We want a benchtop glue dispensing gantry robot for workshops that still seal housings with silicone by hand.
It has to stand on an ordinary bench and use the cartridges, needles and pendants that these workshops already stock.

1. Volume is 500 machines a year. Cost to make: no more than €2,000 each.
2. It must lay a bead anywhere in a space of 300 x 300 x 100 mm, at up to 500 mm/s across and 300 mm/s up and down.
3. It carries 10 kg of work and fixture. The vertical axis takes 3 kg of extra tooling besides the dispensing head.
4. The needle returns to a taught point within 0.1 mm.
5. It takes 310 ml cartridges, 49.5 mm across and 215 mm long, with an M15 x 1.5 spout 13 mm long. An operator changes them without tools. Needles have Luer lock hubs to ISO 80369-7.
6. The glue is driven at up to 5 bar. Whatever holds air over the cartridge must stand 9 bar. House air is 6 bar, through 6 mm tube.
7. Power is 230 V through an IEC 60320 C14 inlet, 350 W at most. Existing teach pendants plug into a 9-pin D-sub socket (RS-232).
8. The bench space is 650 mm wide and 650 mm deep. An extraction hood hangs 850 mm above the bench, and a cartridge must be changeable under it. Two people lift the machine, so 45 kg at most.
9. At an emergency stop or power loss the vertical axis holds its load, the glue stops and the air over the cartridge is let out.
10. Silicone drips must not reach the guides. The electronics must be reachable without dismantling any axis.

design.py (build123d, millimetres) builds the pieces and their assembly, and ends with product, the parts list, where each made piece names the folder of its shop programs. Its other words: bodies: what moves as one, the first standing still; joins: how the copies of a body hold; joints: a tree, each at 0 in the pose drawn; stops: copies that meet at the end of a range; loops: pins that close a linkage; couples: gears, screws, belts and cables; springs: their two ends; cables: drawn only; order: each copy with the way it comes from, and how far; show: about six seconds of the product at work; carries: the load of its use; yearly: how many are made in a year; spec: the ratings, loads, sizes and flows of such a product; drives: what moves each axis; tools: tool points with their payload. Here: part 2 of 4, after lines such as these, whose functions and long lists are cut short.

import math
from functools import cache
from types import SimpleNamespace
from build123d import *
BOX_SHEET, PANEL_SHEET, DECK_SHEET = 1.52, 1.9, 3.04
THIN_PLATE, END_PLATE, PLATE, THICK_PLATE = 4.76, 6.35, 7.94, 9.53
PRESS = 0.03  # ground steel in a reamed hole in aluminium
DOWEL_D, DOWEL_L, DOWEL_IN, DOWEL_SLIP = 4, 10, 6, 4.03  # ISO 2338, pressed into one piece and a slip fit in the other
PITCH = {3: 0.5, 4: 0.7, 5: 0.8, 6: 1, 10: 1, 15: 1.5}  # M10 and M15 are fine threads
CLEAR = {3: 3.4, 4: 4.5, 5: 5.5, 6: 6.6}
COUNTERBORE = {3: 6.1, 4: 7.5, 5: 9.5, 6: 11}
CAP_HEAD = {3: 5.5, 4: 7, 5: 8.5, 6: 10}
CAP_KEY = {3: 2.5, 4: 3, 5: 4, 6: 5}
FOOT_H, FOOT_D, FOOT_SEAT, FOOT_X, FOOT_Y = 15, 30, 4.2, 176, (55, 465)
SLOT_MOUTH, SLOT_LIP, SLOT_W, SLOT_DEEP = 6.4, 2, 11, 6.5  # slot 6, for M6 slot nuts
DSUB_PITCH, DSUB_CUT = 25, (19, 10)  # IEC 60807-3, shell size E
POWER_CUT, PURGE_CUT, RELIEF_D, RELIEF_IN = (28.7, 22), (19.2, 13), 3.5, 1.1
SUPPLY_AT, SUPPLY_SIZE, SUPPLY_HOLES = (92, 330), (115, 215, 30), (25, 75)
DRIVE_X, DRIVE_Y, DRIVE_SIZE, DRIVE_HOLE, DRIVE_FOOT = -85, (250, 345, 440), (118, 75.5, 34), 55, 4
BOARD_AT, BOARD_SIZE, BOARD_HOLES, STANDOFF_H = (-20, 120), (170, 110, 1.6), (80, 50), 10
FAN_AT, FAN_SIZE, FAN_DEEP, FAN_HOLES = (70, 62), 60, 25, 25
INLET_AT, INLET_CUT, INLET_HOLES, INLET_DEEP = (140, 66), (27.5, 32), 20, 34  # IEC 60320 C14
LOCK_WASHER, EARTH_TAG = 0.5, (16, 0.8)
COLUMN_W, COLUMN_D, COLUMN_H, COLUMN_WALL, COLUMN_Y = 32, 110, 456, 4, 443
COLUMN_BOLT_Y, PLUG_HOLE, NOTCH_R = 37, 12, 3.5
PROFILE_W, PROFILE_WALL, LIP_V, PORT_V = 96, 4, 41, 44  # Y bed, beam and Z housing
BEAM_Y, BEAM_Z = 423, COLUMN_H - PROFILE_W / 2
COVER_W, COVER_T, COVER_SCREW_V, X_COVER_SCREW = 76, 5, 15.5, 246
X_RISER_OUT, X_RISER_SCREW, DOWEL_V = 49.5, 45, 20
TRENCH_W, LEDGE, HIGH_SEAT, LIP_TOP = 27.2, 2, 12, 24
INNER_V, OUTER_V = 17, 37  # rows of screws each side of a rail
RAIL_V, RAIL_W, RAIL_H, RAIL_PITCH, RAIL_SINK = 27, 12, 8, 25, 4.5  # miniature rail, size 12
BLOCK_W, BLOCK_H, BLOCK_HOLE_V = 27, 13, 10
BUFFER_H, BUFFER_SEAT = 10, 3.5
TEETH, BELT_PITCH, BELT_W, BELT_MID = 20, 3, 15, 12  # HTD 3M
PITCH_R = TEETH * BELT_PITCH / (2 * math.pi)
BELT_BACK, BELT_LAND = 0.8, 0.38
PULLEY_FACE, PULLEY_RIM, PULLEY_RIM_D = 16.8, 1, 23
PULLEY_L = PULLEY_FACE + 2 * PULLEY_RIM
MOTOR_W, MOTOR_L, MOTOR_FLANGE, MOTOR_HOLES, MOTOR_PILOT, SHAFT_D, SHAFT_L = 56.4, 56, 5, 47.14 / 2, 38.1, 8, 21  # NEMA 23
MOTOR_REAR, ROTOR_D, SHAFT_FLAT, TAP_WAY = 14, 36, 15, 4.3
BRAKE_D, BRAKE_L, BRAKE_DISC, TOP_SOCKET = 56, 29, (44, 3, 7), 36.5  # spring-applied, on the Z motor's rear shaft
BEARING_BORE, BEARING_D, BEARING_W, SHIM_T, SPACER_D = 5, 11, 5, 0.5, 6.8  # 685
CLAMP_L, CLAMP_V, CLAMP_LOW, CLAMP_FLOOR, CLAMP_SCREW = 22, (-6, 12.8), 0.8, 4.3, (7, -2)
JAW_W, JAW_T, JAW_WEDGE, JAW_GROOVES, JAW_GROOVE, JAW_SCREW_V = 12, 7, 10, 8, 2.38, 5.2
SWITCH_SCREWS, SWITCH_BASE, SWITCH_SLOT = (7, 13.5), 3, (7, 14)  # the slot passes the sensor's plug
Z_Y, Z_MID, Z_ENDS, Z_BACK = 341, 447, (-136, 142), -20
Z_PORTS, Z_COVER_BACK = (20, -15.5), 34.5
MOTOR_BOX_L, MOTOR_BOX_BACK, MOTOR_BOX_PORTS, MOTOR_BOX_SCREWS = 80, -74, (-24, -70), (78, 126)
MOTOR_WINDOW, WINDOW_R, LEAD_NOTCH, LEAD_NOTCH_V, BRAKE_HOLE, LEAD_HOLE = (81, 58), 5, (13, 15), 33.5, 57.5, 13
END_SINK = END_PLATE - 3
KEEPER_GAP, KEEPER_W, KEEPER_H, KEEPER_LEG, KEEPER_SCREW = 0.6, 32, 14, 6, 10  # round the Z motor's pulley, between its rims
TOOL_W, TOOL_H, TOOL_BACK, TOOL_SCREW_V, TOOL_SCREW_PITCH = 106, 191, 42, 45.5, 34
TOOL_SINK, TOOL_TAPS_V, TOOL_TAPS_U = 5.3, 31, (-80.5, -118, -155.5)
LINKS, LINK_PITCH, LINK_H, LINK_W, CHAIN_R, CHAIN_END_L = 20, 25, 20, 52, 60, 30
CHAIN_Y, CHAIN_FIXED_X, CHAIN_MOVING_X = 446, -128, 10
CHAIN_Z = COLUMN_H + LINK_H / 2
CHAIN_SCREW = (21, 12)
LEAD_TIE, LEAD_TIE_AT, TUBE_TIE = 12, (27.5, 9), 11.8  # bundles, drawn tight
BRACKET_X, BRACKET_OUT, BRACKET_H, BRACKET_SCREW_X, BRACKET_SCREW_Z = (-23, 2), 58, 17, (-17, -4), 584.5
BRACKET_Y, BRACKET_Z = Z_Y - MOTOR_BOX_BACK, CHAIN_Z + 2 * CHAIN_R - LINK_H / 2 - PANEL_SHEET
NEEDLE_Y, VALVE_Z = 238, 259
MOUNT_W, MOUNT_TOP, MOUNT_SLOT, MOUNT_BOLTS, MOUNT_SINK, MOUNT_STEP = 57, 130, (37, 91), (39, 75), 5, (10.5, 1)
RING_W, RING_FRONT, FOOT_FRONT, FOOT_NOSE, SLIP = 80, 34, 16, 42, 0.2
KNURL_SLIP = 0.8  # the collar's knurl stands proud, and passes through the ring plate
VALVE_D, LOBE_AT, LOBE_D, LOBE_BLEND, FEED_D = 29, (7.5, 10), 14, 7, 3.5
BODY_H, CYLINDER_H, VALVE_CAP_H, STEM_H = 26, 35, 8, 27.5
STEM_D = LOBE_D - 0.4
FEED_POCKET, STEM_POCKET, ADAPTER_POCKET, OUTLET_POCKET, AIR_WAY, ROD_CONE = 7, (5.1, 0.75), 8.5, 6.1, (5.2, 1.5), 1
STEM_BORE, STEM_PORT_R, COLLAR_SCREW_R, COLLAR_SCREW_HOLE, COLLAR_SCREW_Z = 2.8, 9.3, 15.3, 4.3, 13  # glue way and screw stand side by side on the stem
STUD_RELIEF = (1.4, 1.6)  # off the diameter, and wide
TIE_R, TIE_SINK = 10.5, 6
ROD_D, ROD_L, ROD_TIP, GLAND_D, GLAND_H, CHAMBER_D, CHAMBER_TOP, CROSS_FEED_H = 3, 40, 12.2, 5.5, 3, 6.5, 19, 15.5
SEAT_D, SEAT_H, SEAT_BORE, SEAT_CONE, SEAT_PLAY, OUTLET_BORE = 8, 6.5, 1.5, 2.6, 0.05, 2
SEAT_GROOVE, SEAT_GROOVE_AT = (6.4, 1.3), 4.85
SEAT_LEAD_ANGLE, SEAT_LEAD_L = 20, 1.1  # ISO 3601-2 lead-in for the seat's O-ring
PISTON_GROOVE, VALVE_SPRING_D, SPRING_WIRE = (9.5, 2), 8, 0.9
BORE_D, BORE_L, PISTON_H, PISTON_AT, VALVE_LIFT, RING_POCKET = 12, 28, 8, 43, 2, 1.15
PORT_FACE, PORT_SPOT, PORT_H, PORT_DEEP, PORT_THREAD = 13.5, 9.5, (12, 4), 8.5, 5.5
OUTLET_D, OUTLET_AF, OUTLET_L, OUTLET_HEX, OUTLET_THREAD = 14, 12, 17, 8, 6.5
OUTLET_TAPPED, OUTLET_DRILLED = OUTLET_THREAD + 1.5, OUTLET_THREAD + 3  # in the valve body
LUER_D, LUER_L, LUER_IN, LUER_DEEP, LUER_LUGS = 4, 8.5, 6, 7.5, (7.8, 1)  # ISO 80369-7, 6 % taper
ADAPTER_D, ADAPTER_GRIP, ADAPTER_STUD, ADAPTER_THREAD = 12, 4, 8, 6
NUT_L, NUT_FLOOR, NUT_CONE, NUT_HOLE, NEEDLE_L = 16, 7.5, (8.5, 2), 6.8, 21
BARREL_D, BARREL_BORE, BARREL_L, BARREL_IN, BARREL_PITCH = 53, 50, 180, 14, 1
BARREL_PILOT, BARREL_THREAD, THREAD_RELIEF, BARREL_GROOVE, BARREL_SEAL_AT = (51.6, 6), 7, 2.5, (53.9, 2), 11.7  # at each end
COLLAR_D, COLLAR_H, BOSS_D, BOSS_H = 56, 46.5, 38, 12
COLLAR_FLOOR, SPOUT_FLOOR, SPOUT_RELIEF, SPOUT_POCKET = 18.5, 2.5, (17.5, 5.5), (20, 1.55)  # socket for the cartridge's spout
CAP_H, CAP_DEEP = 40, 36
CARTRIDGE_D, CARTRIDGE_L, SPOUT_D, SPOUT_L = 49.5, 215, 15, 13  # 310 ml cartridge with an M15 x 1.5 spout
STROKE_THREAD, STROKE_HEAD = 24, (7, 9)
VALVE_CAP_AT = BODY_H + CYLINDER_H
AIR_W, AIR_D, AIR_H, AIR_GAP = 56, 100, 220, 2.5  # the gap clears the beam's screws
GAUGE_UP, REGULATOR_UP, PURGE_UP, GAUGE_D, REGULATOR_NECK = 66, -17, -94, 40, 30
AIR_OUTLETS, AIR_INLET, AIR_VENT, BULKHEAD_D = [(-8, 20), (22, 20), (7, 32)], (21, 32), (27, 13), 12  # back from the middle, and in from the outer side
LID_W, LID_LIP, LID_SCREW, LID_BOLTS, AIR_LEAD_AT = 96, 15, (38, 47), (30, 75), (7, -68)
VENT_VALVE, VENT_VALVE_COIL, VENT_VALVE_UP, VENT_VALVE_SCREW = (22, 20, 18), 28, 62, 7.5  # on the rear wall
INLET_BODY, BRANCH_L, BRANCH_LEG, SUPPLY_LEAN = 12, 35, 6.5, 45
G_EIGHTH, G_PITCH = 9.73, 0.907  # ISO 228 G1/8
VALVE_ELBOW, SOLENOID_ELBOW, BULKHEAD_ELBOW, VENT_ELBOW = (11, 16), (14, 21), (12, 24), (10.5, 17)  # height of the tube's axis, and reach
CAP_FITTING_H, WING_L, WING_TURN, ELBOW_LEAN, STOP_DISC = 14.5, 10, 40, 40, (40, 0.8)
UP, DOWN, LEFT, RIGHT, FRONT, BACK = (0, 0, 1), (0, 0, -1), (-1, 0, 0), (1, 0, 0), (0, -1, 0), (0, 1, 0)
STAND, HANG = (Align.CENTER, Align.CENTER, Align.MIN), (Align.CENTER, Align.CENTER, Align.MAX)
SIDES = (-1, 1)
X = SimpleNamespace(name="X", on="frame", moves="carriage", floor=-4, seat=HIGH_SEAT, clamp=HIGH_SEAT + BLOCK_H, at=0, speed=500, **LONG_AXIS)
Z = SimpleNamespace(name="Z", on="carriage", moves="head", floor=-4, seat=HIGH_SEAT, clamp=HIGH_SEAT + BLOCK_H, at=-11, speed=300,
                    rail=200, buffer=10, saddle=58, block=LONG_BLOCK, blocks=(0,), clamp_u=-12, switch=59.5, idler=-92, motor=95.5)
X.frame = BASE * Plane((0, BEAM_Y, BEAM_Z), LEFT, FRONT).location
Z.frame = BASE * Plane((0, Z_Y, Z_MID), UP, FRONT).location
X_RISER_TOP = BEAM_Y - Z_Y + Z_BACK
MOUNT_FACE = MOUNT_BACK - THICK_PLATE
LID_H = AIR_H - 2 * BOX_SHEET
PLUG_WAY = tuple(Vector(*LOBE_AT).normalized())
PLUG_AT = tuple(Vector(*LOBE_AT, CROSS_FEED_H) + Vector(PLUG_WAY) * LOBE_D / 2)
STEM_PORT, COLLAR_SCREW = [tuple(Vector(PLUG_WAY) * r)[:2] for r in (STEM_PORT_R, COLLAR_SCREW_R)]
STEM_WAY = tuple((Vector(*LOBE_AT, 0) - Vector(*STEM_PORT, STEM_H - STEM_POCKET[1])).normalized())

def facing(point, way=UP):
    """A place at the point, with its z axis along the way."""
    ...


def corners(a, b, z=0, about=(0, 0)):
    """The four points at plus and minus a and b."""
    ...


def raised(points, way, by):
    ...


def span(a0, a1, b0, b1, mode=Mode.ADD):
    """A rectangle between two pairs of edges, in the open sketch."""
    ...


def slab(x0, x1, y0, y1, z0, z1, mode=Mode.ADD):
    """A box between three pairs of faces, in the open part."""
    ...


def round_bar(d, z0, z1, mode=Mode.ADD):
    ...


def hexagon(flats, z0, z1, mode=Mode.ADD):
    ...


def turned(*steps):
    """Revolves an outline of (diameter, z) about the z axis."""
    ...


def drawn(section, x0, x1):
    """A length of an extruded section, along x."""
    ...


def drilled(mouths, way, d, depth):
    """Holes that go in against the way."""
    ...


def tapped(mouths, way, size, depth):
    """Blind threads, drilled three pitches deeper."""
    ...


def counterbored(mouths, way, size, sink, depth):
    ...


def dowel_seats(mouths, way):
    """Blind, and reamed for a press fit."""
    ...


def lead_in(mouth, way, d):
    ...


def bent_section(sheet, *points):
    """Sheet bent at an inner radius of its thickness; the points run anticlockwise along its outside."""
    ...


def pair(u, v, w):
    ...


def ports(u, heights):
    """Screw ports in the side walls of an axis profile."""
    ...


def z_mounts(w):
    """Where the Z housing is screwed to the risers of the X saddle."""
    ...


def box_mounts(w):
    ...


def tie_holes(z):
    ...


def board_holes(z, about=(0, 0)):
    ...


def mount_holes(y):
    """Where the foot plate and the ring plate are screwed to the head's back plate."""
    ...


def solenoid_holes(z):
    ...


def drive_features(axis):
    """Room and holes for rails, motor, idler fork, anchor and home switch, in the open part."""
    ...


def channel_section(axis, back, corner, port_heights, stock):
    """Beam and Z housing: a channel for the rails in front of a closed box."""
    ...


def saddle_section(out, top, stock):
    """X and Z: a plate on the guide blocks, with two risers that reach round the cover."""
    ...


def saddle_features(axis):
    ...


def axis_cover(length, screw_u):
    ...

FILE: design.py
def make_x_saddle():
    with BuildPart() as saddle:
        drawn(saddle_section(X_RISER_OUT, X_RISER_TOP, 0), -X.saddle / 2, X.saddle / 2)
        saddle_features(X)
        tapped(corners(OUTER_V, X_RISER_SCREW, X_RISER_TOP), UP, 4, 10)
        dowel_seats([(s * DOWEL_V, -X_RISER_SCREW, X_RISER_TOP) for s in SIDES], UP)
    return saddle.part


# ---------------------------------------------------------------- Z unit


def z_housing_section(stock=0):
    return channel_section(Z, Z_BACK, 1, Z_PORTS, stock)


def make_z_housing():
    with BuildPart() as housing:
        drawn(z_housing_section(), *Z_ENDS)
        drive_features(Z)
        for u, s in zip(Z_ENDS, SIDES):
            tapped(ports(u, Z_PORTS), (s, 0, 0), 3, 6)
        drilled(z_mounts(LEDGE) + box_mounts(LEDGE), UP, COUNTERBORE[4], LEDGE - Z.floor)  # the driver's way to the rear wall
        drilled(z_mounts(Z_BACK) + box_mounts(Z_BACK), DOWN, CLEAR[4], PROFILE_WALL)
        drilled(pair(BEAM_Z - Z_MID + X_RISER_SCREW, DOWEL_V, Z_BACK), DOWN, DOWEL_SLIP, PROFILE_WALL)
        keys = [*pair(BEAM_Z - Z_MID - CLAMP_SCREW[1], CLAMP_SCREW[0], Z_BACK), (BEAM_Z - Z_MID - JAW_SCREW_V, 0, Z_BACK)]
        drilled(keys, DOWN, COUNTERBORE[3], LEDGE - Z_BACK)  # the key's way to the X belt's clamp
        with BuildSketch(Plane.XY.offset(Z_BACK)):
            with Locations((Z_ENDS[1], 0)):
                RectangleRounded(2 * MOTOR_WINDOW[0], MOTOR_WINDOW[1], WINDOW_R)
        extrude(amount=PROFILE_WALL, mode=Mode.SUBTRACT)
    return housing.part


def make_z_cover():
    inside = Z_ENDS[1] - Z_ENDS[0]
    return axis_cover(inside + 2 * END_PLATE, (inside + END_PLATE) / 2)


def z_end_plate(back, port_heights, more=()):
    """Lies flat: x is across the axis, and y runs forward to the tongue that carries the cover."""
    with BuildPart() as plate:
        with BuildSketch() as outline:
            span(-PROFILE_W / 2, PROFILE_W / 2, back, LIP_TOP)
            span(-COVER_W / 2, COVER_W / 2, LIP_TOP, Z_COVER_BACK)
            fillet(outline.vertices(), 1)
        extrude(amount=END_PLATE)
        counterbored([(v, w, END_PLATE) for _, v, w in [*ports(0, port_heights), *more]], UP, 3, END_SINK, END_PLATE)
        tapped([(s * COVER_SCREW_V, Z_COVER_BACK, END_PLATE / 2) for s in SIDES], BACK, 3, 6)
    return plate.part


def make_z_top_plate():
    return z_end_plate(MOTOR_BOX_BACK, Z_PORTS + MOTOR_BOX_PORTS, pair(0, KEEPER_SCREW, BELT_MID))


def make_z_bottom_plate():
    return z_end_plate(Z_BACK, Z_PORTS)


def make_belt_keeper():
    """Hangs from the top plate round the Z motor's pulley, closer to the belt's back than a tooth is high, so that a slack belt can't jump."""
    half, mouth, end = KEEPER_H / 2, PITCH_R + BELT_BACK + KEEPER_GAP, Z_ENDS[1] - Z.motor
    with BuildPart() as keeper:
        slab(-KEEPER_LEG, end, -KEEPER_W / 2, KEEPER_W / 2, -half, half)
        round_bar(2 * mouth, -half, half, Mode.SUBTRACT)
        slab(-KEEPER_LEG, 0, -mouth, mouth, -half, half, Mode.SUBTRACT)
        tapped(pair(end, KEEPER_SCREW, 0), RIGHT, 3, 6)
    return keeper.part


def make_z_saddle():
    with BuildPart() as saddle:
        drawn(saddle_section(TOOL_W / 2, TOOL_BACK, 0), -Z.saddle / 2, Z.saddle / 2)
        saddle_features(Z)
        drilled(corners(TOOL_SCREW_PITCH / 2, TOOL_SCREW_V, TOOL_BACK), UP, 5, TOOL_BACK - Z.clamp)
    return saddle.part


def motor_box_section():
    half = PROFILE_W / 2
    with BuildSketch() as section:
        span(-half, half, MOTOR_BOX_BACK, Z_BACK)
        fillet(section.vertices(), 1)
        span(3.5 - half, half - 3.5, MOTOR_BOX_BACK + PROFILE_WALL, Z_BACK - 7, Mode.SUBTRACT)
        span(5 - OUTER_V, OUTER_V - 5, Z_BACK - 7, Z_BACK, Mode.SUBTRACT)
        for s in SIDES:
            span(s * LIP_V, s * (half - 1), MOTOR_BOX_BACK + 1, MOTOR_BOX_PORTS[1] + 3.5)
        with Locations((0, (MOTOR_BOX_BACK + Z_BACK) / 2)), GridLocations(PROFILE_W, 12, 2, 3):
            Rectangle(1.4, 5, mode=Mode.SUBTRACT)  # flutes
    return section.sketch


def make_motor_box():
    ends = (Z_ENDS[1] - MOTOR_BOX_L, Z_ENDS[1])
    with BuildPart() as box:
        drawn(motor_box_section(), *ends)
        for u, s in zip(ends, SIDES):
            tapped(ports(u, MOTOR_BOX_PORTS), (s, 0, 0), 3, 7)
        drilled(box_mounts(Z_BACK), UP, 4, 7)
        drilled([(BRACKET_SCREW_Z - Z_MID, -x, MOTOR_BOX_BACK) for x in BRACKET_SCREW_X], DOWN, 4, PROFILE_WALL)
        with BuildSketch(Plane.XY.offset(MOTOR_BOX_BACK)):
            with Locations((ends[1], LEAD_NOTCH_V)):
                RectangleRounded(2 * LEAD_NOTCH[0], LEAD_NOTCH[1], WINDOW_R)  # for the leads
            with Locations((Z.motor, 0)):
                Circle(BRAKE_HOLE / 2)  # the brake stands out into the air
        extrude(amount=PROFILE_WALL, mode=Mode.SUBTRACT)
    return box.part


def make_motor_box_floor():
    with BuildPart() as floor:
        with BuildSketch() as outline:
            span(-PROFILE_W / 2, PROFILE_W / 2, MOTOR_BOX_BACK, Z_BACK - 0.3)
            fillet(outline.vertices(), 1)
        extrude(amount=PANEL_SHEET)
        drilled([(v, w, 0) for _, v, w in ports(0, MOTOR_BOX_PORTS)], DOWN, CLEAR[3], PANEL_SHEET)
    return floor.part


def make_chain_bracket():
    """A shelf for the chain's moving end, on the back of the motor box, over the brake."""
    with BuildPart() as bracket:
        drawn(bent_section(PANEL_SHEET, (0, BRACKET_H), (0, 0), (BRACKET_OUT, 0)), *BRACKET_X)
        drilled([(CHAIN_MOVING_X - CHAIN_SCREW[0], CHAIN_Y - BRACKET_Y + s * CHAIN_SCREW[1], 0) for s in SIDES], DOWN, 5.4, PANEL_SHEET)
        drilled([(x, 0, BRACKET_SCREW_Z - BRACKET_Z) for x in BRACKET_SCREW_X], FRONT, CLEAR[4], PANEL_SHEET)
    return bracket.part


def make_tool_plate():
    with BuildPart() as plate:
        with BuildSketch() as outline:
            span(Z.saddle / 2 - TOOL_H, Z.saddle / 2, -TOOL_W / 2, TOOL_W / 2)
            fillet(outline.vertices().group_by(Axis.X)[0], 5)
            fillet(outline.vertices().group_by(Axis.X)[-1], 1)
        extrude(amount=THICK_PLATE)
        counterbored([p for k in range(4) for p in pair((0.5 - k) * TOOL_SCREW_PITCH, TOOL_SCREW_V, THICK_PLATE)], UP, 5, TOOL_SINK, THICK_PLATE)
        drilled([p for u in TOOL_TAPS_U for p in pair(u, TOOL_TAPS_V, 0)], DOWN, 4, THICK_PLATE)
        drilled([(VALVE_Z + h - Z_MID - Z.at, 0, 0) for h in MOUNT_BOLTS], DOWN, 5, THICK_PLATE)
    return plate.part


# ---------------------------------------------------------------- head


def make_head_back_plate():
    """Lies on its front face; the slot sets the needle's height, and a spanner reaches its bolts from the side, behind the valve."""
    with BuildPart() as plate:
        with BuildSketch() as outline:
            span(-MOUNT_W / 2, MOUNT_W / 2, -PLATE, MOUNT_TOP)
            fillet(outline.vertices(), 1)
        extrude(amount=THICK_PLATE)
        for width, depth in ((CLEAR[5], THICK_PLATE), MOUNT_STEP):
            with BuildSketch(), Locations((0, sum(MOUNT_SLOT) / 2)):
                SlotCenterToCenter(MOUNT_SLOT[1] - MOUNT_SLOT[0], width, rotation=90)
            extrude(amount=depth, mode=Mode.SUBTRACT)
        counterbored([(x, z, y) for x, y, z in mount_holes(THICK_PLATE)], UP, 3, MOUNT_SINK, THICK_PLATE)
    return plate.part


def head_plate(outline, bore, front):
    """A plate that stands out from the back plate, with a wing screw through its front."""
    with BuildPart() as plate:
        with BuildSketch() as sketch:
            Polygon(*outline, *[(-x, y) for x, y in outline[::-1]], align=None)
            fillet([v for v in sketch.vertices() if v.Y < MOUNT_FACE - 1], 3)
            Circle(bore / 2, mode=Mode.SUBTRACT)
        extrude(amount=PLATE)
        lead_in((0, 0, PLATE), UP, bore)
        tapped([(s * MOUNT_W / 3, MOUNT_FACE, PLATE / 2) for s in SIDES], BACK, 3, 7)
        drilled([(0, -front, PLATE / 2)], FRONT, 4, front - bore / 2 + 1)
    return plate.part


def make_ring_plate():
    half = RING_W / 2
    return head_plate([(half - 5, -RING_FRONT), (half, 5 - RING_FRONT), (half, 15), (MOUNT_W / 2, MOUNT_FACE)], COLLAR_D + KNURL_SLIP, RING_FRONT)


def make_foot_plate():
    return head_plate([(FOOT_NOSE / 2, -FOOT_FRONT), (MOUNT_W / 2, 0), (MOUNT_W / 2, MOUNT_FACE)], OUTLET_D + SLIP, FOOT_FRONT)


def make_barrel():
    """Airtight by itself: the air stands round the cartridge too, so that its wall bears no pressure."""
    pilot, long = BARREL_PILOT
    end = [(BARREL_BORE, 0), (pilot - 0.6, 0), (pilot, 0.8), (pilot, long), (BARREL_D, long + 0.7)]
    with BuildPart() as barrel:
        turned(*end, *[(d, BARREL_L - z) for d, z in end[::-1]])
    return barrel.part


def barrel_socket(mouth, way):
    """Thread, relief, O-ring groove and stop for one end of the barrel, in the open part. The seal opens while four turns still hold."""
    root, wide = BARREL_GROOVE
    for d, near, far in ((BARREL_PILOT[0] + 0.1, 0, BARREL_IN), (BARREL_D, 0, BARREL_THREAD), (BARREL_D + 0.3, BARREL_THREAD, BARREL_THREAD + THREAD_RELIEF),
                         (root, BARREL_SEAL_AT - wide / 2, BARREL_SEAL_AT + wide / 2)):
        round_bar(d, mouth + way * near, mouth + way * far, Mode.SUBTRACT)


def make_barrel_cap():
    """Stops on the barrel's end, clear of the cartridge's rim."""
    with BuildPart() as cap:
        round_bar(COLLAR_D, 0, CAP_H)
        chamfer(cap.edges().sort_by(Axis.Z)[-1], 1)
        round_bar(BARREL_BORE, 0, CAP_DEEP, Mode.SUBTRACT)
        barrel_socket(0, 1)
        Hole(5 / 2)
    return cap.part


def make_collar():
    """The cartridge screws in until its shoulder lies on the floor and its O-ring; the glue port opens into the thread's relief."""
    with BuildPart() as collar:
        turned((0, 0), (BOSS_D - 1, 0), (BOSS_D, 0.5), (BOSS_D, BOSS_H), (COLLAR_D - 1, BOSS_H), (COLLAR_D, BOSS_H + 0.5), (COLLAR_D, COLLAR_H), (0, COLLAR_H))
        round_bar(BARREL_BORE, COLLAR_FLOOR, COLLAR_H, Mode.SUBTRACT)
        barrel_socket(COLLAR_H, -1)
        round_bar(SPOUT_POCKET[0], COLLAR_FLOOR - SPOUT_POCKET[1], COLLAR_FLOOR, Mode.SUBTRACT)
        round_bar(SPOUT_D, SPOUT_FLOOR, COLLAR_FLOOR, Mode.SUBTRACT)
        round_bar(SPOUT_RELIEF[0], SPOUT_FLOOR, SPOUT_FLOOR + SPOUT_RELIEF[1], Mode.SUBTRACT)
        drilled([(*STEM_PORT, 0)], DOWN, STEM_BORE, SPOUT_FLOOR + SPOUT_RELIEF[1])
        drilled([(*COLLAR_SCREW, COLLAR_FLOOR)], UP, COUNTERBORE[4], COLLAR_FLOOR - COLLAR_SCREW_Z)
        drilled([(*COLLAR_SCREW, 0)], DOWN, COLLAR_SCREW_HOLE, COLLAR_SCREW_Z)
    return collar.part


def ring(outside, bore, height):
    with BuildPart() as part:
        round_bar(outside, 0, height)
        Hole(bore / 2)
    return part.part


def make_idler_spacer():  # between the inner rings
    return ring(SPACER_D, BEARING_BORE + 0.1, PULLEY_L - 2 * BEARING_W)


def valve_section():
    """A round body, and a lobe that carries the glue down past the air cylinder."""
    lobe, out = Vector(*LOBE_AT), Vector(*LOBE_AT).normalized()
    a, b = VALVE_D / 2 + LOBE_BLEND, LOBE_D / 2 + LOBE_BLEND
    turn = math.degrees(math.acos((a**2 + lobe.length**2 - b**2) / (2 * a * lobe.length)))
    blends = [out.rotate(Axis.Z, s * turn) * a for s in SIDES]
    on_body = [c * (VALVE_D / 2 / a) for c in blends]
    on_lobe = [lobe + (c - lobe) * (LOBE_D / 2 / b) for c in blends]
    with BuildSketch() as section:
        with BuildLine():
            ThreePointArc(on_body[1], out * (-VALVE_D / 2), on_body[0])
            RadiusArc(on_body[0], on_lobe[0], LOBE_BLEND)
            ThreePointArc(on_lobe[0], lobe + out * (LOBE_D / 2), on_lobe[1])
            RadiusArc(on_lobe[1], on_body[1], LOBE_BLEND)
        make_face()
    return section.sketch


def air_port(z):
    drilled([(-VALVE_D / 2, 0, z)], LEFT, PORT_SPOT, VALVE_D / 2 - PORT_FACE)
    drilled([(-PORT_FACE, 0, z)], LEFT, 5 - PITCH[5], PORT_DEEP)
    drilled([(-PORT_FACE, 0, z)], LEFT, 5, PORT_THREAD)


def make_valve_body():
    """The wet end: seat, chamber, and the lower half of the rod's gland."""
    with BuildPart() as body:
        extrude(valve_section(), amount=BODY_H, dir=UP)
        round_bar(10, 0, OUTLET_TAPPED, Mode.SUBTRACT)
        round_bar(10 - PITCH[10], 0, OUTLET_DRILLED, Mode.SUBTRACT)
        round_bar(SEAT_D, 0, OUTLET_THREAD + SEAT_H + SEAT_PLAY, Mode.SUBTRACT)
        with Locations((0, 0, OUTLET_DRILLED)):
            Cone((10 - PITCH[10]) / 2, SEAT_D / 2, 0.3, align=STAND, mode=Mode.SUBTRACT)  # the drill's point
            # The lead-in opens wider than the seat's O-ring, which goes in greased; its edges are polished round
            Cone(SEAT_D / 2 + SEAT_LEAD_L * math.tan(math.radians(SEAT_LEAD_ANGLE)), SEAT_D / 2, SEAT_LEAD_L, align=STAND, mode=Mode.SUBTRACT)
        round_bar(CHAMBER_D, 0, CHAMBER_TOP, Mode.SUBTRACT)
        round_bar(ROD_D + 0.1, 0, BODY_H, Mode.SUBTRACT)
        round_bar(GLAND_D, BODY_H - GLAND_H, BODY_H, Mode.SUBTRACT)
        lead_in((0, 0, BODY_H), UP, GLAND_D)
        drilled([(*LOBE_AT, BODY_H)], UP, FEED_D, BODY_H - CROSS_FEED_H + 2)
        drilled([(*LOBE_AT, BODY_H)], UP, FEED_POCKET, RING_POCKET)
        drilled([PLUG_AT], PLUG_WAY, 4 - PITCH[4], math.hypot(*LOBE_AT) + LOBE_D / 2 - 2)
        drilled([PLUG_AT], PLUG_WAY, 4, 5.2)
        counterbored(tie_holes(0), DOWN, 3, TIE_SINK, BODY_H)
    return body.part


def make_valve_cylinder():
    with BuildPart() as cylinder:
        extrude(valve_section(), amount=CYLINDER_H, dir=UP)
        round_bar(GLAND_D, 0, GLAND_H, Mode.SUBTRACT)
        round_bar(ROD_D + 0.1, 0, CYLINDER_H, Mode.SUBTRACT)
        drilled([(0, 0, CYLINDER_H)], UP, BORE_D - 0.2, BORE_L)
        drilled([(0, 0, CYLINDER_H)], UP, BORE_D, BORE_L - 1.5)
        drilled([(0, 0, CYLINDER_H)], UP, BORE_D + 3, RING_POCKET)
        lead_in((0, 0, CYLINDER_H - RING_POCKET), UP, BORE_D)
        lead_in((0, 0, 0), DOWN, GLAND_D)
        drilled([(*LOBE_AT, CYLINDER_H)], UP, FEED_D, CYLINDER_H)
        drilled([(*LOBE_AT, CYLINDER_H)], UP, FEED_POCKET, RING_POCKET)
        drilled(tie_holes(0), DOWN, CLEAR[3], CYLINDER_H)
        air_port(PORT_H[0])
    return cylinder.part


def make_valve_cap():
    with BuildPart() as cap:
        extrude(valve_section(), amount=VALVE_CAP_H, dir=UP)
        with Locations(LOBE_AT):
            round_bar(STEM_D, 0, STEM_H)
        drilled(raised([(*LOBE_AT, 0)], STEM_WAY, 1), STEM_WAY, STEM_BORE, STEM_H + 2)
        drilled([(*STEM_PORT, STEM_H)], UP, *STEM_POCKET)
        tapped([(*COLLAR_SCREW, STEM_H)], UP, 4, 7.5)
        drilled([(0, 0, 0)], DOWN, 5, VALVE_CAP_H)
        drilled(tie_holes(0), DOWN, 3, VALVE_CAP_H)
        air_port(PORT_H[1])
        drilled([(-AIR_WAY[0], 0, 0)], DOWN, AIR_WAY[1], PORT_H[1])  # air to the top of the piston
    return cap.part


def make_valve_rod():
    with BuildPart() as rod:
        turned((0, 0), (ROD_D - 2 * ROD_CONE, 0), (ROD_D, ROD_CONE), (ROD_D, ROD_L - 0.3), (ROD_D - 0.6, ROD_L), (0, ROD_L))
    return rod.part


def make_valve_piston():
    with BuildPart() as piston:
        round_bar(BORE_D - 0.1, 0, PISTON_H)
        chamfer(piston.edges().filter_by(GeomType.CIRCLE), 0.3)
        round_bar(BORE_D, (PISTON_H - PISTON_GROOVE[1]) / 2, (PISTON_H + PISTON_GROOVE[1]) / 2, Mode.SUBTRACT)
        round_bar(PISTON_GROOVE[0], 0, PISTON_H)
        Hole((ROD_D - PRESS) / 2)
    return piston.part


def make_valve_spring():
    return ring(VALVE_SPRING_D, VALVE_SPRING_D - 2 * SPRING_WIRE, VALVE_CAP_AT - PISTON_AT - PISTON_H)


def make_valve_seat():
    """Stands free of the outlet's preload, sealed by one O-ring round it and one under it."""
    root, wide = SEAT_GROOVE
    with BuildPart() as seat:
        round_bar(SEAT_D - SEAT_PLAY, 0, SEAT_H)
        round_bar(SEAT_D, SEAT_GROOVE_AT - wide / 2, SEAT_GROOVE_AT + wide / 2, Mode.SUBTRACT)
        round_bar(root, 0, SEAT_H)
        with Locations((0, 0, SEAT_H)):
            CounterSinkHole(SEAT_BORE / 2, SEAT_CONE / 2, counter_sink_angle=90)
    return seat.part


def make_gland_spacer():  # parts the two rod seals, and centres the cylinder on the body
    return ring(GLAND_D - 0.08, ROD_D + 0.1, 2)


def make_stroke_screw():
    d, height = STROKE_HEAD
    with BuildPart() as screw:
        turned((0, 0), (4, 0), (5, 0.5), (5, STROKE_THREAD), (d, STROKE_THREAD), (d, STROKE_THREAD + height), (0, STROKE_THREAD + height))
    return screw.part


def stud(d, shoulder, end):
    """The outline of a threaded stud, from its relief at the shoulder to its chamfered end."""
    way, (under, wide) = math.copysign(1, end - shoulder), STUD_RELIEF
    return [(d - under, shoulder), (d - under, shoulder + way * wide), (d, shoulder + way * wide), (d, end - way * 0.6), (d - 1.2, end)]


def make_outlet():
    """Its shoulder tightens on the valve body, at 4 N m."""
    with BuildPart() as outlet:
        turned((0, OUTLET_HEX - OUTLET_L), (OUTLET_D, OUTLET_HEX - OUTLET_L), (OUTLET_D, 0), *stud(10, 0, OUTLET_THREAD), (0, OUTLET_THREAD))
        hexagon(OUTLET_AF, -OUTLET_L, OUTLET_HEX - OUTLET_L)
        tapped([(0, 0, -OUTLET_L)], DOWN, 6, ADAPTER_STUD + 2)
        drilled([(0, 0, -OUTLET_L)], DOWN, ADAPTER_POCKET, RING_POCKET)
        drilled([(0, 0, OUTLET_THREAD)], UP, OUTLET_POCKET, RING_POCKET)
        Hole(OUTLET_BORE / 2)
    return outlet.part


def make_luer_adapter():
    root = -ADAPTER_GRIP - ADAPTER_THREAD
    with BuildPart() as adapter:
        turned((0, ADAPTER_STUD), *stud(6, 0, ADAPTER_STUD)[::-1], (ADAPTER_D, 0), (ADAPTER_D, -ADAPTER_GRIP), *stud(10, -ADAPTER_GRIP, root),
               (LUER_D + 0.06 * LUER_L, root), (LUER_D, root - LUER_L), (0, root - LUER_L))
        Hole(OUTLET_BORE / 2)
    return adapter.part


def make_needle_nut():
    """Its floor bears under the lugs of a Luer hub; the hub itself, of any length, passes through the nose."""
    with BuildPart() as nut:
        turned((0, 0), (NUT_CONE[0], 0), (ADAPTER_D, NUT_CONE[1]), (ADAPTER_D, NUT_L), (0, NUT_L))
        round_bar(10 - PITCH[10], NUT_FLOOR, NUT_L, Mode.SUBTRACT)
        round_bar(10, NUT_L - ADAPTER_THREAD - 1, NUT_L, Mode.SUBTRACT)
        Hole(NUT_HOLE / 2)
    return nut.part


# ---------------------------------------------------------------- air box: x runs to the rear, y up, z toward the column


def make_air_box():
    a, b, bend = AIR_D / 2, AIR_H / 2, 2 * BOX_SHEET
    relief = bend + 0.8
    with BuildPart() as box:
        extrude(Plane.XZ * bent_section(BOX_SHEET, (-a, AIR_W), (-a, 0), (a, 0), (a, AIR_W)), amount=b - relief, both=True)
        extrude(Plane.YZ * bent_section(BOX_SHEET, (-b, AIR_W), (-b, 0), (b, 0), (b, AIR_W)), amount=a - relief, both=True)
        for s in SIDES:  # front and rear lap the top and bottom
            slab(s * a, s * (a - BOX_SHEET), -b, b, relief, AIR_W)
            slab(BOX_SHEET + 0.5 - a, a - BOX_SHEET - 0.5, s * b, s * (b - BOX_SHEET), relief, AIR_W)
            drilled([(i * LID_SCREW[0], s * b, LID_SCREW[1]) for i in SIDES], (0, s, 0), 3.8, BOX_SHEET)
        drilled([(-a, GAUGE_UP, AIR_W / 2)], LEFT, GAUGE_D + 0.4, BOX_SHEET)
        drilled([(-a, REGULATOR_UP, AIR_W / 2)], LEFT, REGULATOR_NECK + 0.4, BOX_SHEET)
        with Locations((-a, PURGE_UP, AIR_W / 2)):
            Box(4 * BOX_SHEET, *PURGE_CUT[::-1], mode=Mode.SUBTRACT)
        drilled([(x, b, z) for x, z in AIR_OUTLETS], BACK, BULKHEAD_D + 0.3, BOX_SHEET)
        drilled([(x, -b, z) for x, z in (AIR_INLET, AIR_VENT)], FRONT, BULKHEAD_D + 0.3, BOX_SHEET)
        drilled([(a, VENT_VALVE_UP + s * VENT_VALVE_SCREW, AIR_W / 2) for s in SIDES], RIGHT, 3.8, BOX_SHEET)
    return box.part


def make_air_box_back():  # screwed to the column
    """Lies on its outer face, turned about the upright axis."""
    b = LID_H / 2
    flat = lambda points: [(-p[0], p[1], 0) for p in points]
    with BuildPart() as lid:
        drawn(bent_section(BOX_SHEET, (-b, LID_LIP), (-b, 0), (b, 0), (b, LID_LIP)), -LID_W / 2, LID_W / 2)
        drilled(corners(*LID_BOLTS), DOWN, CLEAR[4], BOX_SHEET)
        drilled(flat([AIR_LEAD_AT]), DOWN, LEAD_HOLE + 2, BOX_SHEET)
        drilled(flat(solenoid_holes(0)), DOWN, 3, BOX_SHEET)
        for s in SIDES:
            drilled([(i * LID_SCREW[0], s * b, AIR_W - LID_SCREW[1]) for i in SIDES], (0, s, 0), 4.2, BOX_SHEET)
    return lid.part


def make_controller_board():
    with BuildPart() as board:
        Box(*BOARD_SIZE, align=STAND)
        drilled(board_holes(0), DOWN, 3.2, BOARD_SIZE[2])
    return board.part


# ---------------------------------------------------------------- bought fasteners


def make_cap_screw(size, length):  # ISO 4762
    with BuildPart() as screw:
        round_bar(CAP_HEAD[size], 0, size)
        round_bar(size, -length, 0)
        hexagon(CAP_KEY[size], 0.45 * size, size, Mode.SUBTRACT)
    return screw.part


def make_button_screw(size, length):  # ISO 7380
    with BuildPart() as screw:
        turned((0, -length), (size, -length), (size, 0), (1.9 * size, 0), (1.9 * size, 0.1 * size),
               (1.5 * size, 0.37 * size), (0.9 * size, 0.55 * size), (0, 0.55 * size))
        hexagon(CAP_KEY[size] - 0.5, 0.15 * size, size, Mode.SUBTRACT)
    return screw.part


def make_countersunk_screw(size, length):  # ISO 10642
    with BuildPart() as screw:
        turned((0, -length), (size, -length), (size, -0.62 * size), (2.24 * size, 0), (0, 0))
        hexagon(CAP_KEY[size] - 0.5, -0.45 * size, 0, Mode.SUBTRACT)
    return screw.part


def make_hexagon_bolt(size, length, flats):  # ISO 4017
    with BuildPart() as bolt:
        hexagon(flats, 0, 0.7 * size)
        round_bar(size, -length, 0)
    return bolt.part


def make_lock_nut(size, flats):  # ISO 10511
    with BuildPart() as nut:
        hexagon(flats, 0, 0.8 * size)
        round_bar(flats - 0.6, 0, 1.25 * size)
        Hole(size / 2)
    return nut.part


def make_set_screw(size, length):  # ISO 4026
    with BuildPart() as screw:
        turned((0, -length), (0.7 * size, -length), (size, 0.15 * size - length), (size, 0), (0, 0))
        hexagon(size / 2, -size / 2, 0, Mode.SUBTRACT)
    return screw.part

def make_nut(size, flats, height):
    with BuildPart() as nut:
        hexagon(flats, 0, height)
        Hole(size / 2)
    return nut.part


def make_clinch_nut(size, shank, outside):
    with BuildPart() as nut:
        round_bar(outside, 0, size / 2)
        round_bar(shank, -0.9, 0)
        Hole(size / 2)
    return nut.part


def make_pin(d, length):  # ISO 2338
    with BuildPart() as pin:
        round_bar(d, 0, length)
        chamfer(pin.edges().filter_by(GeomType.CIRCLE), d / 10)
    return pin.part


def make_o_ring(bore, cord):
    with BuildPart() as seal:
        Torus((bore + cord) / 2, cord / 2)
    return seal.part


def make_wing_screw():
    with BuildPart() as screw:
        turned((0, -WING_L), (3, -WING_L), (4, 0.5 - WING_L), (4, 0), (7, 0), (6, 4), (0, 4))
        with BuildSketch(Plane.XZ) as wings:
            Polygon((-3, 0.5), (3, 0.5), (8, 4), (7, 8), (0, 3.5), (-7, 8), (-8, 4), align=None)
            fillet([v for v in wings.vertices() if abs(v.X) > 5], 1.2)
        extrude(amount=0.9, both=True)
    return screw.part


def make_slot_nut():
    with BuildPart() as nut:
        Box(18, SLOT_W - 0.6, 4, align=HANG)
        Box(18, SLOT_MOUTH - 0.6, 1.5, align=STAND)
        with Locations((6, 0, SLOT_LIP - SLOT_DEEP + 1.5)):
            Sphere(1.5)  # a sprung ball keeps it where it is put
        Hole(6 / 2)
    return nut.part


def make_hole_plug():
    with BuildPart() as plug:
        turned((0, 1.5), (13, 1.5), (15, 0.8), (15, 0), (PLUG_HOLE - 0.1, 0), (PLUG_HOLE - 0.1, -COLUMN_WALL), (PLUG_HOLE + 0.6, -COLUMN_WALL - 0.4),
               (PLUG_HOLE - 0.8, -9), (PLUG_HOLE - 2.2, -9), (PLUG_HOLE - 2.2, 0), (0, 0))
        for turn in (0, 90):
            Box(PLUG_HOLE + 2, 2, 9, rotation=(0, 0, turn), align=HANG, mode=Mode.SUBTRACT)
    return plug.part


def make_foot():
    with BuildPart() as foot:
        turned((5.3, 0), (FOOT_D, 0), (FOOT_D - 5, -FOOT_H), (11, -FOOT_H), (11, -FOOT_SEAT), (5.3, -FOOT_SEAT))
    return foot.part


# ---------------------------------------------------------------- bought motion parts


def rail_section(play=0):
    w, waist = RAIL_W / 2 + play, RAIL_W / 2 - 1 + play
    half = [(w, 0), (w, 3.6), (waist, 4.6), (waist, 5.4), (w, 6.4), (w, RAIL_H + play)]
    with BuildSketch() as section:
        Polygon(*half, *[(-v, h) for v, h in half[::-1]], align=None)
    return section.sketch


def make_rail(axis):
    with BuildPart() as rail:
        drawn(rail_section(), -axis.rail / 2, axis.rail / 2)
        with Locations((0, 0, RAIL_H)), GridLocations(RAIL_PITCH, 0, axis.rail // RAIL_PITCH, 1):
            CounterBoreHole(3.5 / 2, 6 / 2, RAIL_SINK)
    return rail.part


def make_guide_block(kind):
    with BuildPart() as block:
        slab(-kind.steel / 2, kind.steel / 2, -BLOCK_W / 2, BLOCK_W / 2, 3, BLOCK_H)
        slab(-kind.length / 2, kind.length / 2, -13, 13, 3, BLOCK_H - 0.5)  # end caps and wipers
        extrude(Plane.YZ * rail_section(0.05), amount=kind.length, both=True, mode=Mode.SUBTRACT)
        drilled(corners(kind.hole, BLOCK_HOLE_V, BLOCK_H), UP, 3, 3.5)
    return block.part


def motor_length(z0, z1):
    """A length of the motor's body, with room for the screw heads in its corners."""
    with BuildSketch(Plane.XY.offset(z0)) as section:
        Rectangle(MOTOR_W, MOTOR_W)
        with GridLocations(MOTOR_W, MOTOR_W, 2, 2):
            RectangleRounded(19, 19, 4.8, mode=Mode.SUBTRACT)
    extrude(section.sketch, amount=z1 - z0)


def make_motor_caps(braked=False):
    with BuildPart() as caps:
        Box(MOTOR_W, MOTOR_W, MOTOR_FLANGE, align=HANG)
        fillet(caps.edges().filter_by(Axis.Z), 4)
        round_bar(MOTOR_PILOT, 0, 1.6)
        drilled(corners(MOTOR_HOLES, MOTOR_HOLES), UP, 5.1, MOTOR_FLANGE)
        motor_length(-MOTOR_L, MOTOR_REAR - MOTOR_L)
        round_bar(SHAFT_D + 0.1, -MOTOR_L if braked else 4 - MOTOR_L, 2, Mode.SUBTRACT)
        out = (MOTOR_W / 2, TOP_SOCKET + 4) if braked else (-MOTOR_W / 2 - 3, -MOTOR_W / 2)
        slab(*out, -8, 8, 2 - MOTOR_L, 12 - MOTOR_L)  # keyed plug
    return caps.part


def make_motor_stator():
    with BuildPart() as stator:
        motor_length(MOTOR_REAR - MOTOR_L, -MOTOR_FLANGE)
        Hole(ROTOR_D / 2 + 0.2, MOTOR_L)
    return stator.part


def make_motor_rotor(braked=False):
    with BuildPart() as rotor:
        round_bar(SHAFT_D, 5 - MOTOR_L, SHAFT_L)
        chamfer(rotor.edges().sort_by(Axis.Z)[-1], 0.4)
        round_bar(ROTOR_D, MOTOR_REAR - MOTOR_L + 0.2, -MOTOR_FLANGE - 0.2)
        slab(-SHAFT_D, SHAFT_D, SHAFT_D / 2 - 0.5, SHAFT_D, SHAFT_L - SHAFT_FLAT, SHAFT_L, Mode.SUBTRACT)  # flat
        if braked:
            disc, near, far = BRAKE_DISC
            round_bar(SHAFT_D, -MOTOR_L - far, 0)
            round_bar(disc, -MOTOR_L - far, -MOTOR_L - near)
    return rotor.part


def make_motor_brake():
    """Drawn released. Without current its springs clamp the rotor's disc."""
    disc, near, far = BRAKE_DISC
    with BuildPart() as brake:
        round_bar(BRAKE_D, -BRAKE_L, 0)
        chamfer(brake.edges().sort_by(Axis.Z)[0], 1)
        round_bar(SHAFT_D + 1, -near, 0, Mode.SUBTRACT)
        round_bar(disc + 1, -far - 0.1, 0.1 - near, Mode.SUBTRACT)
        slab(BRAKE_D / 2 - 1, TOP_SOCKET + 3, -5, 5, -8, -2)  # keyed plug
    return brake.part


def toothed_wheel():
    """Teeth and rims of an HTD 3M pulley, about the belt's middle plane."""
    tip = PITCH_R - BELT_LAND
    with BuildSketch() as section:
        Circle(tip)
        with PolarLocations(tip, TEETH, start_angle=180 / TEETH):
            Polygon((0.3, 1.15), (-1.28, 0.7), (-1.28, -0.7), (0.3, -1.15), align=None, mode=Mode.SUBTRACT)
    extrude(section.sketch, amount=PULLEY_FACE / 2, both=True)
    for s in SIDES:
        round_bar(PULLEY_RIM_D, s * PULLEY_FACE / 2, s * PULLEY_L / 2)


def make_motor_pulley():
    """Without a hub, so that the belt runs close to the motor's bearing; the set screws lie under the teeth."""
    with BuildPart() as pulley:
        toothed_wheel()
        Hole(SHAFT_D / 2)
        for way in (RIGHT, BACK):
            drilled(raised([(0, 0, 0)], way, PITCH_R), way, 3, PITCH_R)
    return pulley.part


def make_idler_pulley():
    with BuildPart() as pulley:
        toothed_wheel()
        Hole(BEARING_D / 2 - 0.8)
        for s in SIDES:
            round_bar(BEARING_D - 0.012, s * PULLEY_L / 2, s * (PULLEY_L / 2 - BEARING_W), Mode.SUBTRACT)
    return pulley.part


def make_belt(axis):
    """Endless; the idler is at the origin."""
    centres, wrap = axis.motor - axis.idler, math.pi * PITCH_R

    def point(s, r):
        lap, s = divmod(s, centres + wrap)
        turn = max(s - centres, 0) / PITCH_R
        u, v = min(s, centres) + r * math.sin(turn), r * math.cos(turn)
        return (centres - u, -v) if lap else (u, v)

    tooth = [(-0.95, 0), (-0.45, 1.05), (0.45, 1.05), (0.95, 0)]
    inside = [point((k + 0.5) * BELT_PITCH + s, PITCH_R - BELT_LAND - h) for k in range(round(2 * centres / BELT_PITCH) + TEETH) for s, h in tooth]
    with BuildPart() as belt:
        with BuildSketch(mode=Mode.PRIVATE) as back:
            with Locations((centres / 2, 0)):
                SlotCenterToCenter(centres, 2 * (PITCH_R + BELT_BACK))
        extrude(Face(back.sketch.face().outer_wire(), [Wire.make_polygon(inside)]), amount=BELT_W, dir=UP, clean=False)
    return belt.part


def make_buffer(axis):
    with BuildPart() as buffer:
        round_bar(axis.buffer, 0, BUFFER_H)
        round_bar(5.9, 0.1 - RAIL_SINK, 0)  # its steel bush stands in the rail's counterbore, and takes the blow
        counterbored([(0, 0, BUFFER_H)], UP, 3, BUFFER_H - BUFFER_SEAT, BUFFER_H + RAIL_SINK)
    return buffer.part


def make_home_switch():
    with BuildPart() as switch:
        slab(-3, 17, -6.7, 6.7, 0, SWITCH_BASE)
        for s in SIDES:
            slab(-3, 3, s * 3, s * 6.7, 0, 11)
        drilled([(u, 0, 0) for u in SWITCH_SCREWS], DOWN, 3.2, SWITCH_BASE)
    return switch.part


def chain_cheeks(at, toward, pinned):
    """One end of a link's two side plates: the inner pair with pins, or the outer pair with holes."""
    half, edge = LINK_H / 2, LINK_W / 2
    with BuildSketch(Plane.XZ) as cheek:
        with BuildLine():
            Polyline((at, -half), (at + toward * 23, -half), (at + toward * 19, half), (at, half), close=True)
        make_face()
        with Locations((at, 0)):
            Circle(half)
        with Locations((at + toward * LINK_PITCH, 0)):
            Circle(half + 0.3, mode=Mode.SUBTRACT)
    for s in SIDES:
        extrude(Pos(0, s * (edge - (6 if pinned else 3)), 0) * cheek.sketch, amount=2.8 if pinned else 3, dir=(0, s, 0))
        if pinned:
            with Locations(facing((at, s * (edge - 4), 0), (0, s, 0))):
                Cylinder(3, 3, align=STAND)
        else:
            drilled([(at, s * edge, 0)], (0, s, 0), 6.2, 3)


def make_chain_link():
    half, edge = LINK_H / 2, LINK_W / 2
    with BuildPart() as link:
        chain_cheeks(0, 1, pinned=False)
        chain_cheeks(LINK_PITCH, -1, pinned=True)
        for s in SIDES:
            slab(10.5, 14.5, s * (edge - 4), s * (edge - 2), -half, half)
        slab(3, 22, 5 - edge, edge - 5, -half, 2 - half)
        slab(7, 18, 5 - edge, edge - 5, half - 2, half)
        for s in SIDES:
            drilled([(0, s * (edge - 3), 0)], (0, s, 0), LINK_H + 0.6, 3.2)  # the last link's cheek turns here
    return link.part


def make_chain_end(pinned):
    """The fixed end has the pins and stands on its outer side; the moving end has the holes and stands on its inner side."""
    half, edge, way = LINK_H / 2, LINK_W / 2, -1 if pinned else 1
    wall = (edge - 6, edge - 3.2) if pinned else (edge - 3, edge)
    with BuildPart() as end:
        chain_cheeks(0, way, pinned)
        for s in SIDES:
            slab(way * 11, way * CHAIN_END_L, s * wall[0], s * wall[1], -half, half)
        slab(way * 11, way * CHAIN_END_L, -wall[1], wall[1], way * half, way * (half - 2))
        slab(way * (CHAIN_END_L - 0.5), way * (CHAIN_END_L + 2), LEAD_TIE_AT[1] - 4, LEAD_TIE_AT[1] + 4, way * half, way * 2.6)
        slab(way * (LEAD_TIE_AT[0] - 2), way * CHAIN_END_L, LEAD_TIE_AT[1] - 4, LEAD_TIE_AT[1] + 4, way * 4.45, way * 2.6)  # the leads are tied to this tongue
        drilled(pair(way * CHAIN_SCREW[0], CHAIN_SCREW[1], half), UP, CLEAR[4], LINK_H)
    return end.part


@cache
def chain_pins(x=0):
    """The chain's pins as (x, z), with the carriage at x: a run on the beam, a half turn, and a run back."""

    def walk(centre):
        def point(s):
            past = s - (centre - CHAIN_FIXED_X)
            turn = min(max(past / CHAIN_R, 0), math.pi)
            return centre + min(past, 0) + CHAIN_R * math.sin(turn) - max(past - math.pi * CHAIN_R, 0), CHAIN_Z + CHAIN_R * (1 - math.cos(turn))

        s, pins = 0, [point(0)]
        for _ in range(LINKS):
            s += LINK_PITCH
            for _ in range(5):
                s += LINK_PITCH - math.dist(point(s), pins[-1])
            pins.append(point(s))
        return pins

    centre = 0
    for _ in range(12):
        centre += (CHAIN_MOVING_X + x - walk(centre)[-1][0]) / 2
    return walk(centre)


def link_angles(x=0):
    pins = chain_pins(x)
    return [math.degrees(math.atan2(abs(b[1] - a[1]), b[0] - a[0])) for a, b in zip(pins, pins[1:])]


# ---------------------------------------------------------------- bought controls and electrics


def make_push_button():
    with BuildPart() as button:
        turned((0, 2.3), (14.5, 2.3), (14.5, 1), (15.3, 1), (15.3, 2), (20.4, 2), (22, 1.2), (22, 0), (19, 0), (19, -16), (17, -16), (17, -30), (0, -30))
        with Locations((0, 0, -30)), GridLocations(9.5, 0, 2, 1):
            Box(0.5, 2.8, 7, align=HANG)
    return button.part


def make_stop_body():
    with BuildPart() as body:
        turned((0, 6), (20, 6), (22, 5), (22, 0), (16, 0), (16, -14), (15, -14), (15, -28), (0, -28))
        with Locations((0, 0, -28)), GridLocations(7, 7, 2, 2):
            Box(0.5, 2.8, 7, align=HANG)
    return body.part


def make_stop_mushroom():
    with BuildPart() as head:
        round_bar(30, 10, 20)
        fillet(head.edges().sort_by(Axis.Z)[-1], 5)
        with Locations((0, 0, 12)), PolarLocations(16, 12):
            Cylinder(1.6, 6, mode=Mode.SUBTRACT)  # grip for the twist release
        round_bar(14, 6, 10)
    return head.part


def make_rocker_housing(rim, cut, depth, panel, tabs):
    pitch, rows, wide, long = tabs
    with BuildPart() as housing:
        Box(*rim, 2, align=STAND)
        chamfer(housing.faces().sort_by(Axis.Z)[-1].edges(), 0.5)
        Box(cut[0] - 0.3, cut[1] - 0.3, depth, align=HANG)
        with BuildSketch(Plane.XZ):  # snap wedges
            Polygon((cut[0] / 2 - 0.2, -panel), (cut[0] / 2 - 0.2, -0.7 * depth), (cut[0] / 2 + 0.5, -panel - 0.3), align=None)
            mirror(about=Plane.YZ)
        extrude(amount=cut[1] / 5, both=True)
        Box(cut[0] - 4, cut[1] - 3, 2, align=STAND, mode=Mode.SUBTRACT)
        with Locations((pitch / 2, 0, -depth)), GridLocations(pitch, cut[1] / 2, 2, rows):  # a row to each pole
            Box(0.8, wide, long, align=HANG)
    return housing.part


def make_rocker(cut):
    half = cut[0] / 2 - 2.2
    with BuildPart() as rocker:
        with BuildSketch(Plane.XZ):
            Polygon((-half, 0), (half, 0), (half - 0.6, 5.5), (0, 3), (-half, 2.4), align=None)
        extrude(amount=cut[1] / 2 - 1.7, both=True)
    return rocker.part


def make_pendant_socket():
    """Female 9-pin D-sub; its flange lies behind the panel."""
    with BuildPart() as socket:
        Box(30.8, 12.5, 1, align=HANG)
        Box(19, 10.5, 9, align=HANG)
        with GridLocations(DSUB_PITCH, 0, 2, 1):
            round_bar(5.5, -4, 0)
            Hole(3 / 2)
        with BuildSketch() as shell:
            Polygon((-7.2, -4), (7.2, -4), (8.6, 4), (-8.6, 4), align=None)
            fillet(shell.vertices(), 2)
        extrude(amount=6)
        drilled([(2.77 * (k - 2), 1.42, 6) for k in range(5)] + [(2.77 * (k - 1.5), -1.42, 6) for k in range(4)], UP, 1.1, 5)
    return socket.part


def make_jack_screw():
    with BuildPart() as screw:
        hexagon(4.8, 0, 3.5)
        round_bar(3, -7, 0)
        round_bar(2.6, 0.5, 3.5, Mode.SUBTRACT)
    return screw.part


def make_power_supply():
    w, length, height = SUPPLY_SIZE
    with BuildPart() as supply:
        Box(w, length, height, align=STAND)
        slab(-w / 2 + 2, w / 2 - 2, -length / 2, 17 - length / 2, 16, height, Mode.SUBTRACT)
        with Locations((0, 8 - length / 2, 16)), GridLocations(9.5, 0, 10, 1):
            Box(1.2, 14, 8, align=STAND)  # barriers of the nine terminals
        with Locations((0, 55, height)):
            Cylinder(29, 1, align=HANG, mode=Mode.SUBTRACT)  # fan
        with Locations((0, -40, height)), GridLocations(8, 0, 11, 1):
            Box(3, 50, 1, align=HANG, mode=Mode.SUBTRACT)
        drilled(corners(*SUPPLY_HOLES), DOWN, 4, 5)
    return supply.part


def make_stepper_drive():
    length, w, height = DRIVE_SIZE
    with BuildPart() as drive:
        Box(length, w, DRIVE_FOOT, align=STAND)
        slab(-50, 50, 12 - w / 2, w / 2, 0, height)
        for s in SIDES:
            slab(s * 6, s * 46, -w / 2, 12 - w / 2, 10, 24)  # plug-in terminals: signals; supply and motor
        with Locations((0, 14, height)), GridLocations(8, 0, 10, 1):
            Box(3, 36, 2, align=HANG, mode=Mode.SUBTRACT)
        drilled([(s * DRIVE_HOLE, 0, 0) for s in SIDES], DOWN, CLEAR[4], DRIVE_FOOT)
    return drive.part


def make_mains_inlet():
    with BuildPart() as inlet:
        with BuildSketch():
            RectangleRounded(31, 36, 2)
            SlotOverall(50, 10)
        extrude(amount=3)
        with BuildSketch():
            RectangleRounded(INLET_CUT[0] - 0.4, INLET_CUT[1] - 0.4, 2.3)
        extrude(amount=-INLET_DEEP)
        with BuildSketch(Plane.XY.offset(3)):
            Polygon((-12.3, -3.3), (12.3, -3.3), (12.3, 8.3), (7.3, 13.3), (-7.3, 13.3), (-12.3, 8.3), align=None)
        extrude(amount=-16.5, mode=Mode.SUBTRACT)
        slab(-11, 11, -14, -7, 2, 3, Mode.SUBTRACT)  # fuse drawer
        with Locations((-7, 3), (7, 3), (0, 7)):
            slab(-1, 1, -2, 2, -14, 1.5)
            slab(-0.4, 0.4, -2.4, 2.4, -INLET_DEEP - 8, -INLET_DEEP)
        drilled([(s * INLET_HOLES, 0, 0) for s in SIDES], DOWN, CLEAR[3], 3)
    return inlet.part


def make_fan_frame():
    with BuildPart() as frame:
        with BuildSketch():
            RectangleRounded(FAN_SIZE, FAN_SIZE, 4)
            Circle(57 / 2, mode=Mode.SUBTRACT)
        extrude(amount=FAN_DEEP)
        round_bar(31, 0, 3)
        with PolarLocations(22, 3, start_angle=30):
            Box(14.5, 3, 3, align=STAND)
        drilled(corners(FAN_HOLES, FAN_HOLES), DOWN, 4.3, FAN_DEEP)
    return frame.part


def make_fan_rotor():
    with BuildPart() as rotor:
        round_bar(31, 3, FAN_DEEP - 1)
        with Locations((0, 0, 14)), PolarLocations(20, 7):
            Box(13.5, 20, 1, rotation=(55, 0, 0))
    return rotor.part


def make_earth_tag():
    with BuildPart() as tag:
        round_bar(8, 0, EARTH_TAG[1])
        slab(-EARTH_TAG[0], 0, -2.5, 2.5, 0, EARTH_TAG[1])
        slab(-EARTH_TAG[0], -8, -2.5, 2.5, 0, 4)
        Hole(4.3 / 2)
    return tag.part


# ---------------------------------------------------------------- bought pneumatics and consumables


def elbow_body(d, low, height, reach, tube=6):
    """The swivelling plastic body of a push-in elbow; the tube goes in from +x."""
    round_bar(d - 1, low, height)
    with Locations(facing((-d / 2, 0, height), RIGHT)):
        round_bar(d, 0, reach + d / 2 - 2.5)
        round_bar(8, 0, reach + d / 2)
        round_bar(d - 0.5, reach + d / 2 - 1.3, reach + d / 2)
    drilled([(reach, 0, height)], RIGHT, tube + 0.1, reach - 4)
    drilled([(reach, 0, height)], RIGHT, 2.4, reach + 1.5)
    round_bar(2.5, -30, height + 1.5, Mode.SUBTRACT)


def make_m5_elbow(body, size, tube):
    with BuildPart() as elbow:
        round_bar(5, -4, 0)
        round_bar(7.6, 0, 1.2)  # sealing washer
        hexagon(8, 1.2, 4)
        elbow_body(body, 4, *size, tube)
    return elbow.part


def make_solenoid_elbow():
    with BuildPart() as elbow:
        round_bar(G_EIGHTH, -6, 0)
        hexagon(13, 0, 5)
        elbow_body(12.8, 5, *SOLENOID_ELBOW)
    return elbow.part


def make_bulkhead_elbow(tube):
    with BuildPart() as elbow:
        round_bar(BULKHEAD_D, -14, 0)
        hexagon(14, 0, 3)
        elbow_body(13, 3, *BULKHEAD_ELBOW, tube)
        round_bar(tube + 0.1, -14, -2, Mode.SUBTRACT)
    return elbow.part


def make_air_inlet():
    """Bulkhead fitting: push-in outside the box, female G1/8 inside."""
    with BuildPart() as inlet:
        hexagon(14, -INLET_BODY, 0)
        round_bar(BULKHEAD_D, 0, 11)
        round_bar(11, 0, 13)
        Hole(6.1 / 2)
        round_bar(G_EIGHTH, -INLET_BODY, 8 - INLET_BODY, Mode.SUBTRACT)
    return inlet.part


def make_air_branch():
    """Push-in Y on a G1/8 stud; its body swivels."""
    legs = [(s * BRANCH_LEG, 0, BRANCH_L) for s in SIDES]
    with BuildPart() as branch:
        round_bar(G_EIGHTH, -6, 0)
        hexagon(13, 0, 5)
        round_bar(12, 5, 14)
        with BuildSketch(Plane.XY.offset(14)):
            SlotCenterToCenter(2 * BRANCH_LEG, 12.5)
        extrude(amount=BRANCH_L - 16)
        with Locations(*legs):
            round_bar(11, -2, 0)
        drilled(legs, UP, 6.1, 16)
        slab(-BRANCH_LEG, BRANCH_LEG, -2, 2, 16, BRANCH_L - 14, Mode.SUBTRACT)
        round_bar(4.5, -6, 18, Mode.SUBTRACT)
    return branch.part


def make_cable_grommet(hole, wall, ways, tail=0.5, sleeve=5.5):
    end = wall + 2 + tail
    with BuildPart() as grommet:
        turned((0, sleeve), (hole + 1, sleeve), (hole + 2, sleeve - 1), (hole + 2, 1.5), (hole + 4, 1.5),
               (hole + 4, 0), (hole, 0), (hole, -wall), (hole + 1.6, -wall), (hole - 0.4, -wall - 2), (hole - 0.4, -end), (0, -end))
        for x, y, d in ways:
            drilled([(x, y, sleeve)], UP, d + 0.4, sleeve + end)
    return grommet.part


def make_edge_grommet(length, width, lining=1.2):
    """Lines a slot or a round hole in the beam's wall."""
    with BuildPart() as grommet:
        for grow, z0, z1, mode in ((3, 0, 1, Mode.ADD), (0, -PROFILE_WALL, 0, Mode.ADD), (1.6, -PROFILE_WALL - 1, -PROFILE_WALL, Mode.ADD),
                                   (-2 * lining, -PROFILE_WALL - 1, 1, Mode.SUBTRACT)):
            with BuildSketch(Plane.XY.offset(z0)):
                SlotOverall(length + grow, width + grow) if length > width else Circle((width + grow) / 2)
            extrude(amount=z1 - z0, mode=mode)
    return grommet.part


def make_cable_tie(bundle):
    """Closed round a bundle along z, with its head toward +x."""
    with BuildPart() as tie:
        round_bar(bundle + 2, -1.25, 1.25)
        slab(0, bundle / 2 + 3.6, -2.5, 2.5, -2.35, 2.35)
        Hole(bundle / 2)
    return tie.part


def make_vent_grommet():
    with BuildPart() as grommet:
        turned((8, 3), (14, 3), (16, 0), (BULKHEAD_D + 0.3, 0), (BULKHEAD_D + 0.3, -BOX_SHEET), (14, -BOX_SHEET), (12, -3), (8, -3))
    return grommet.part
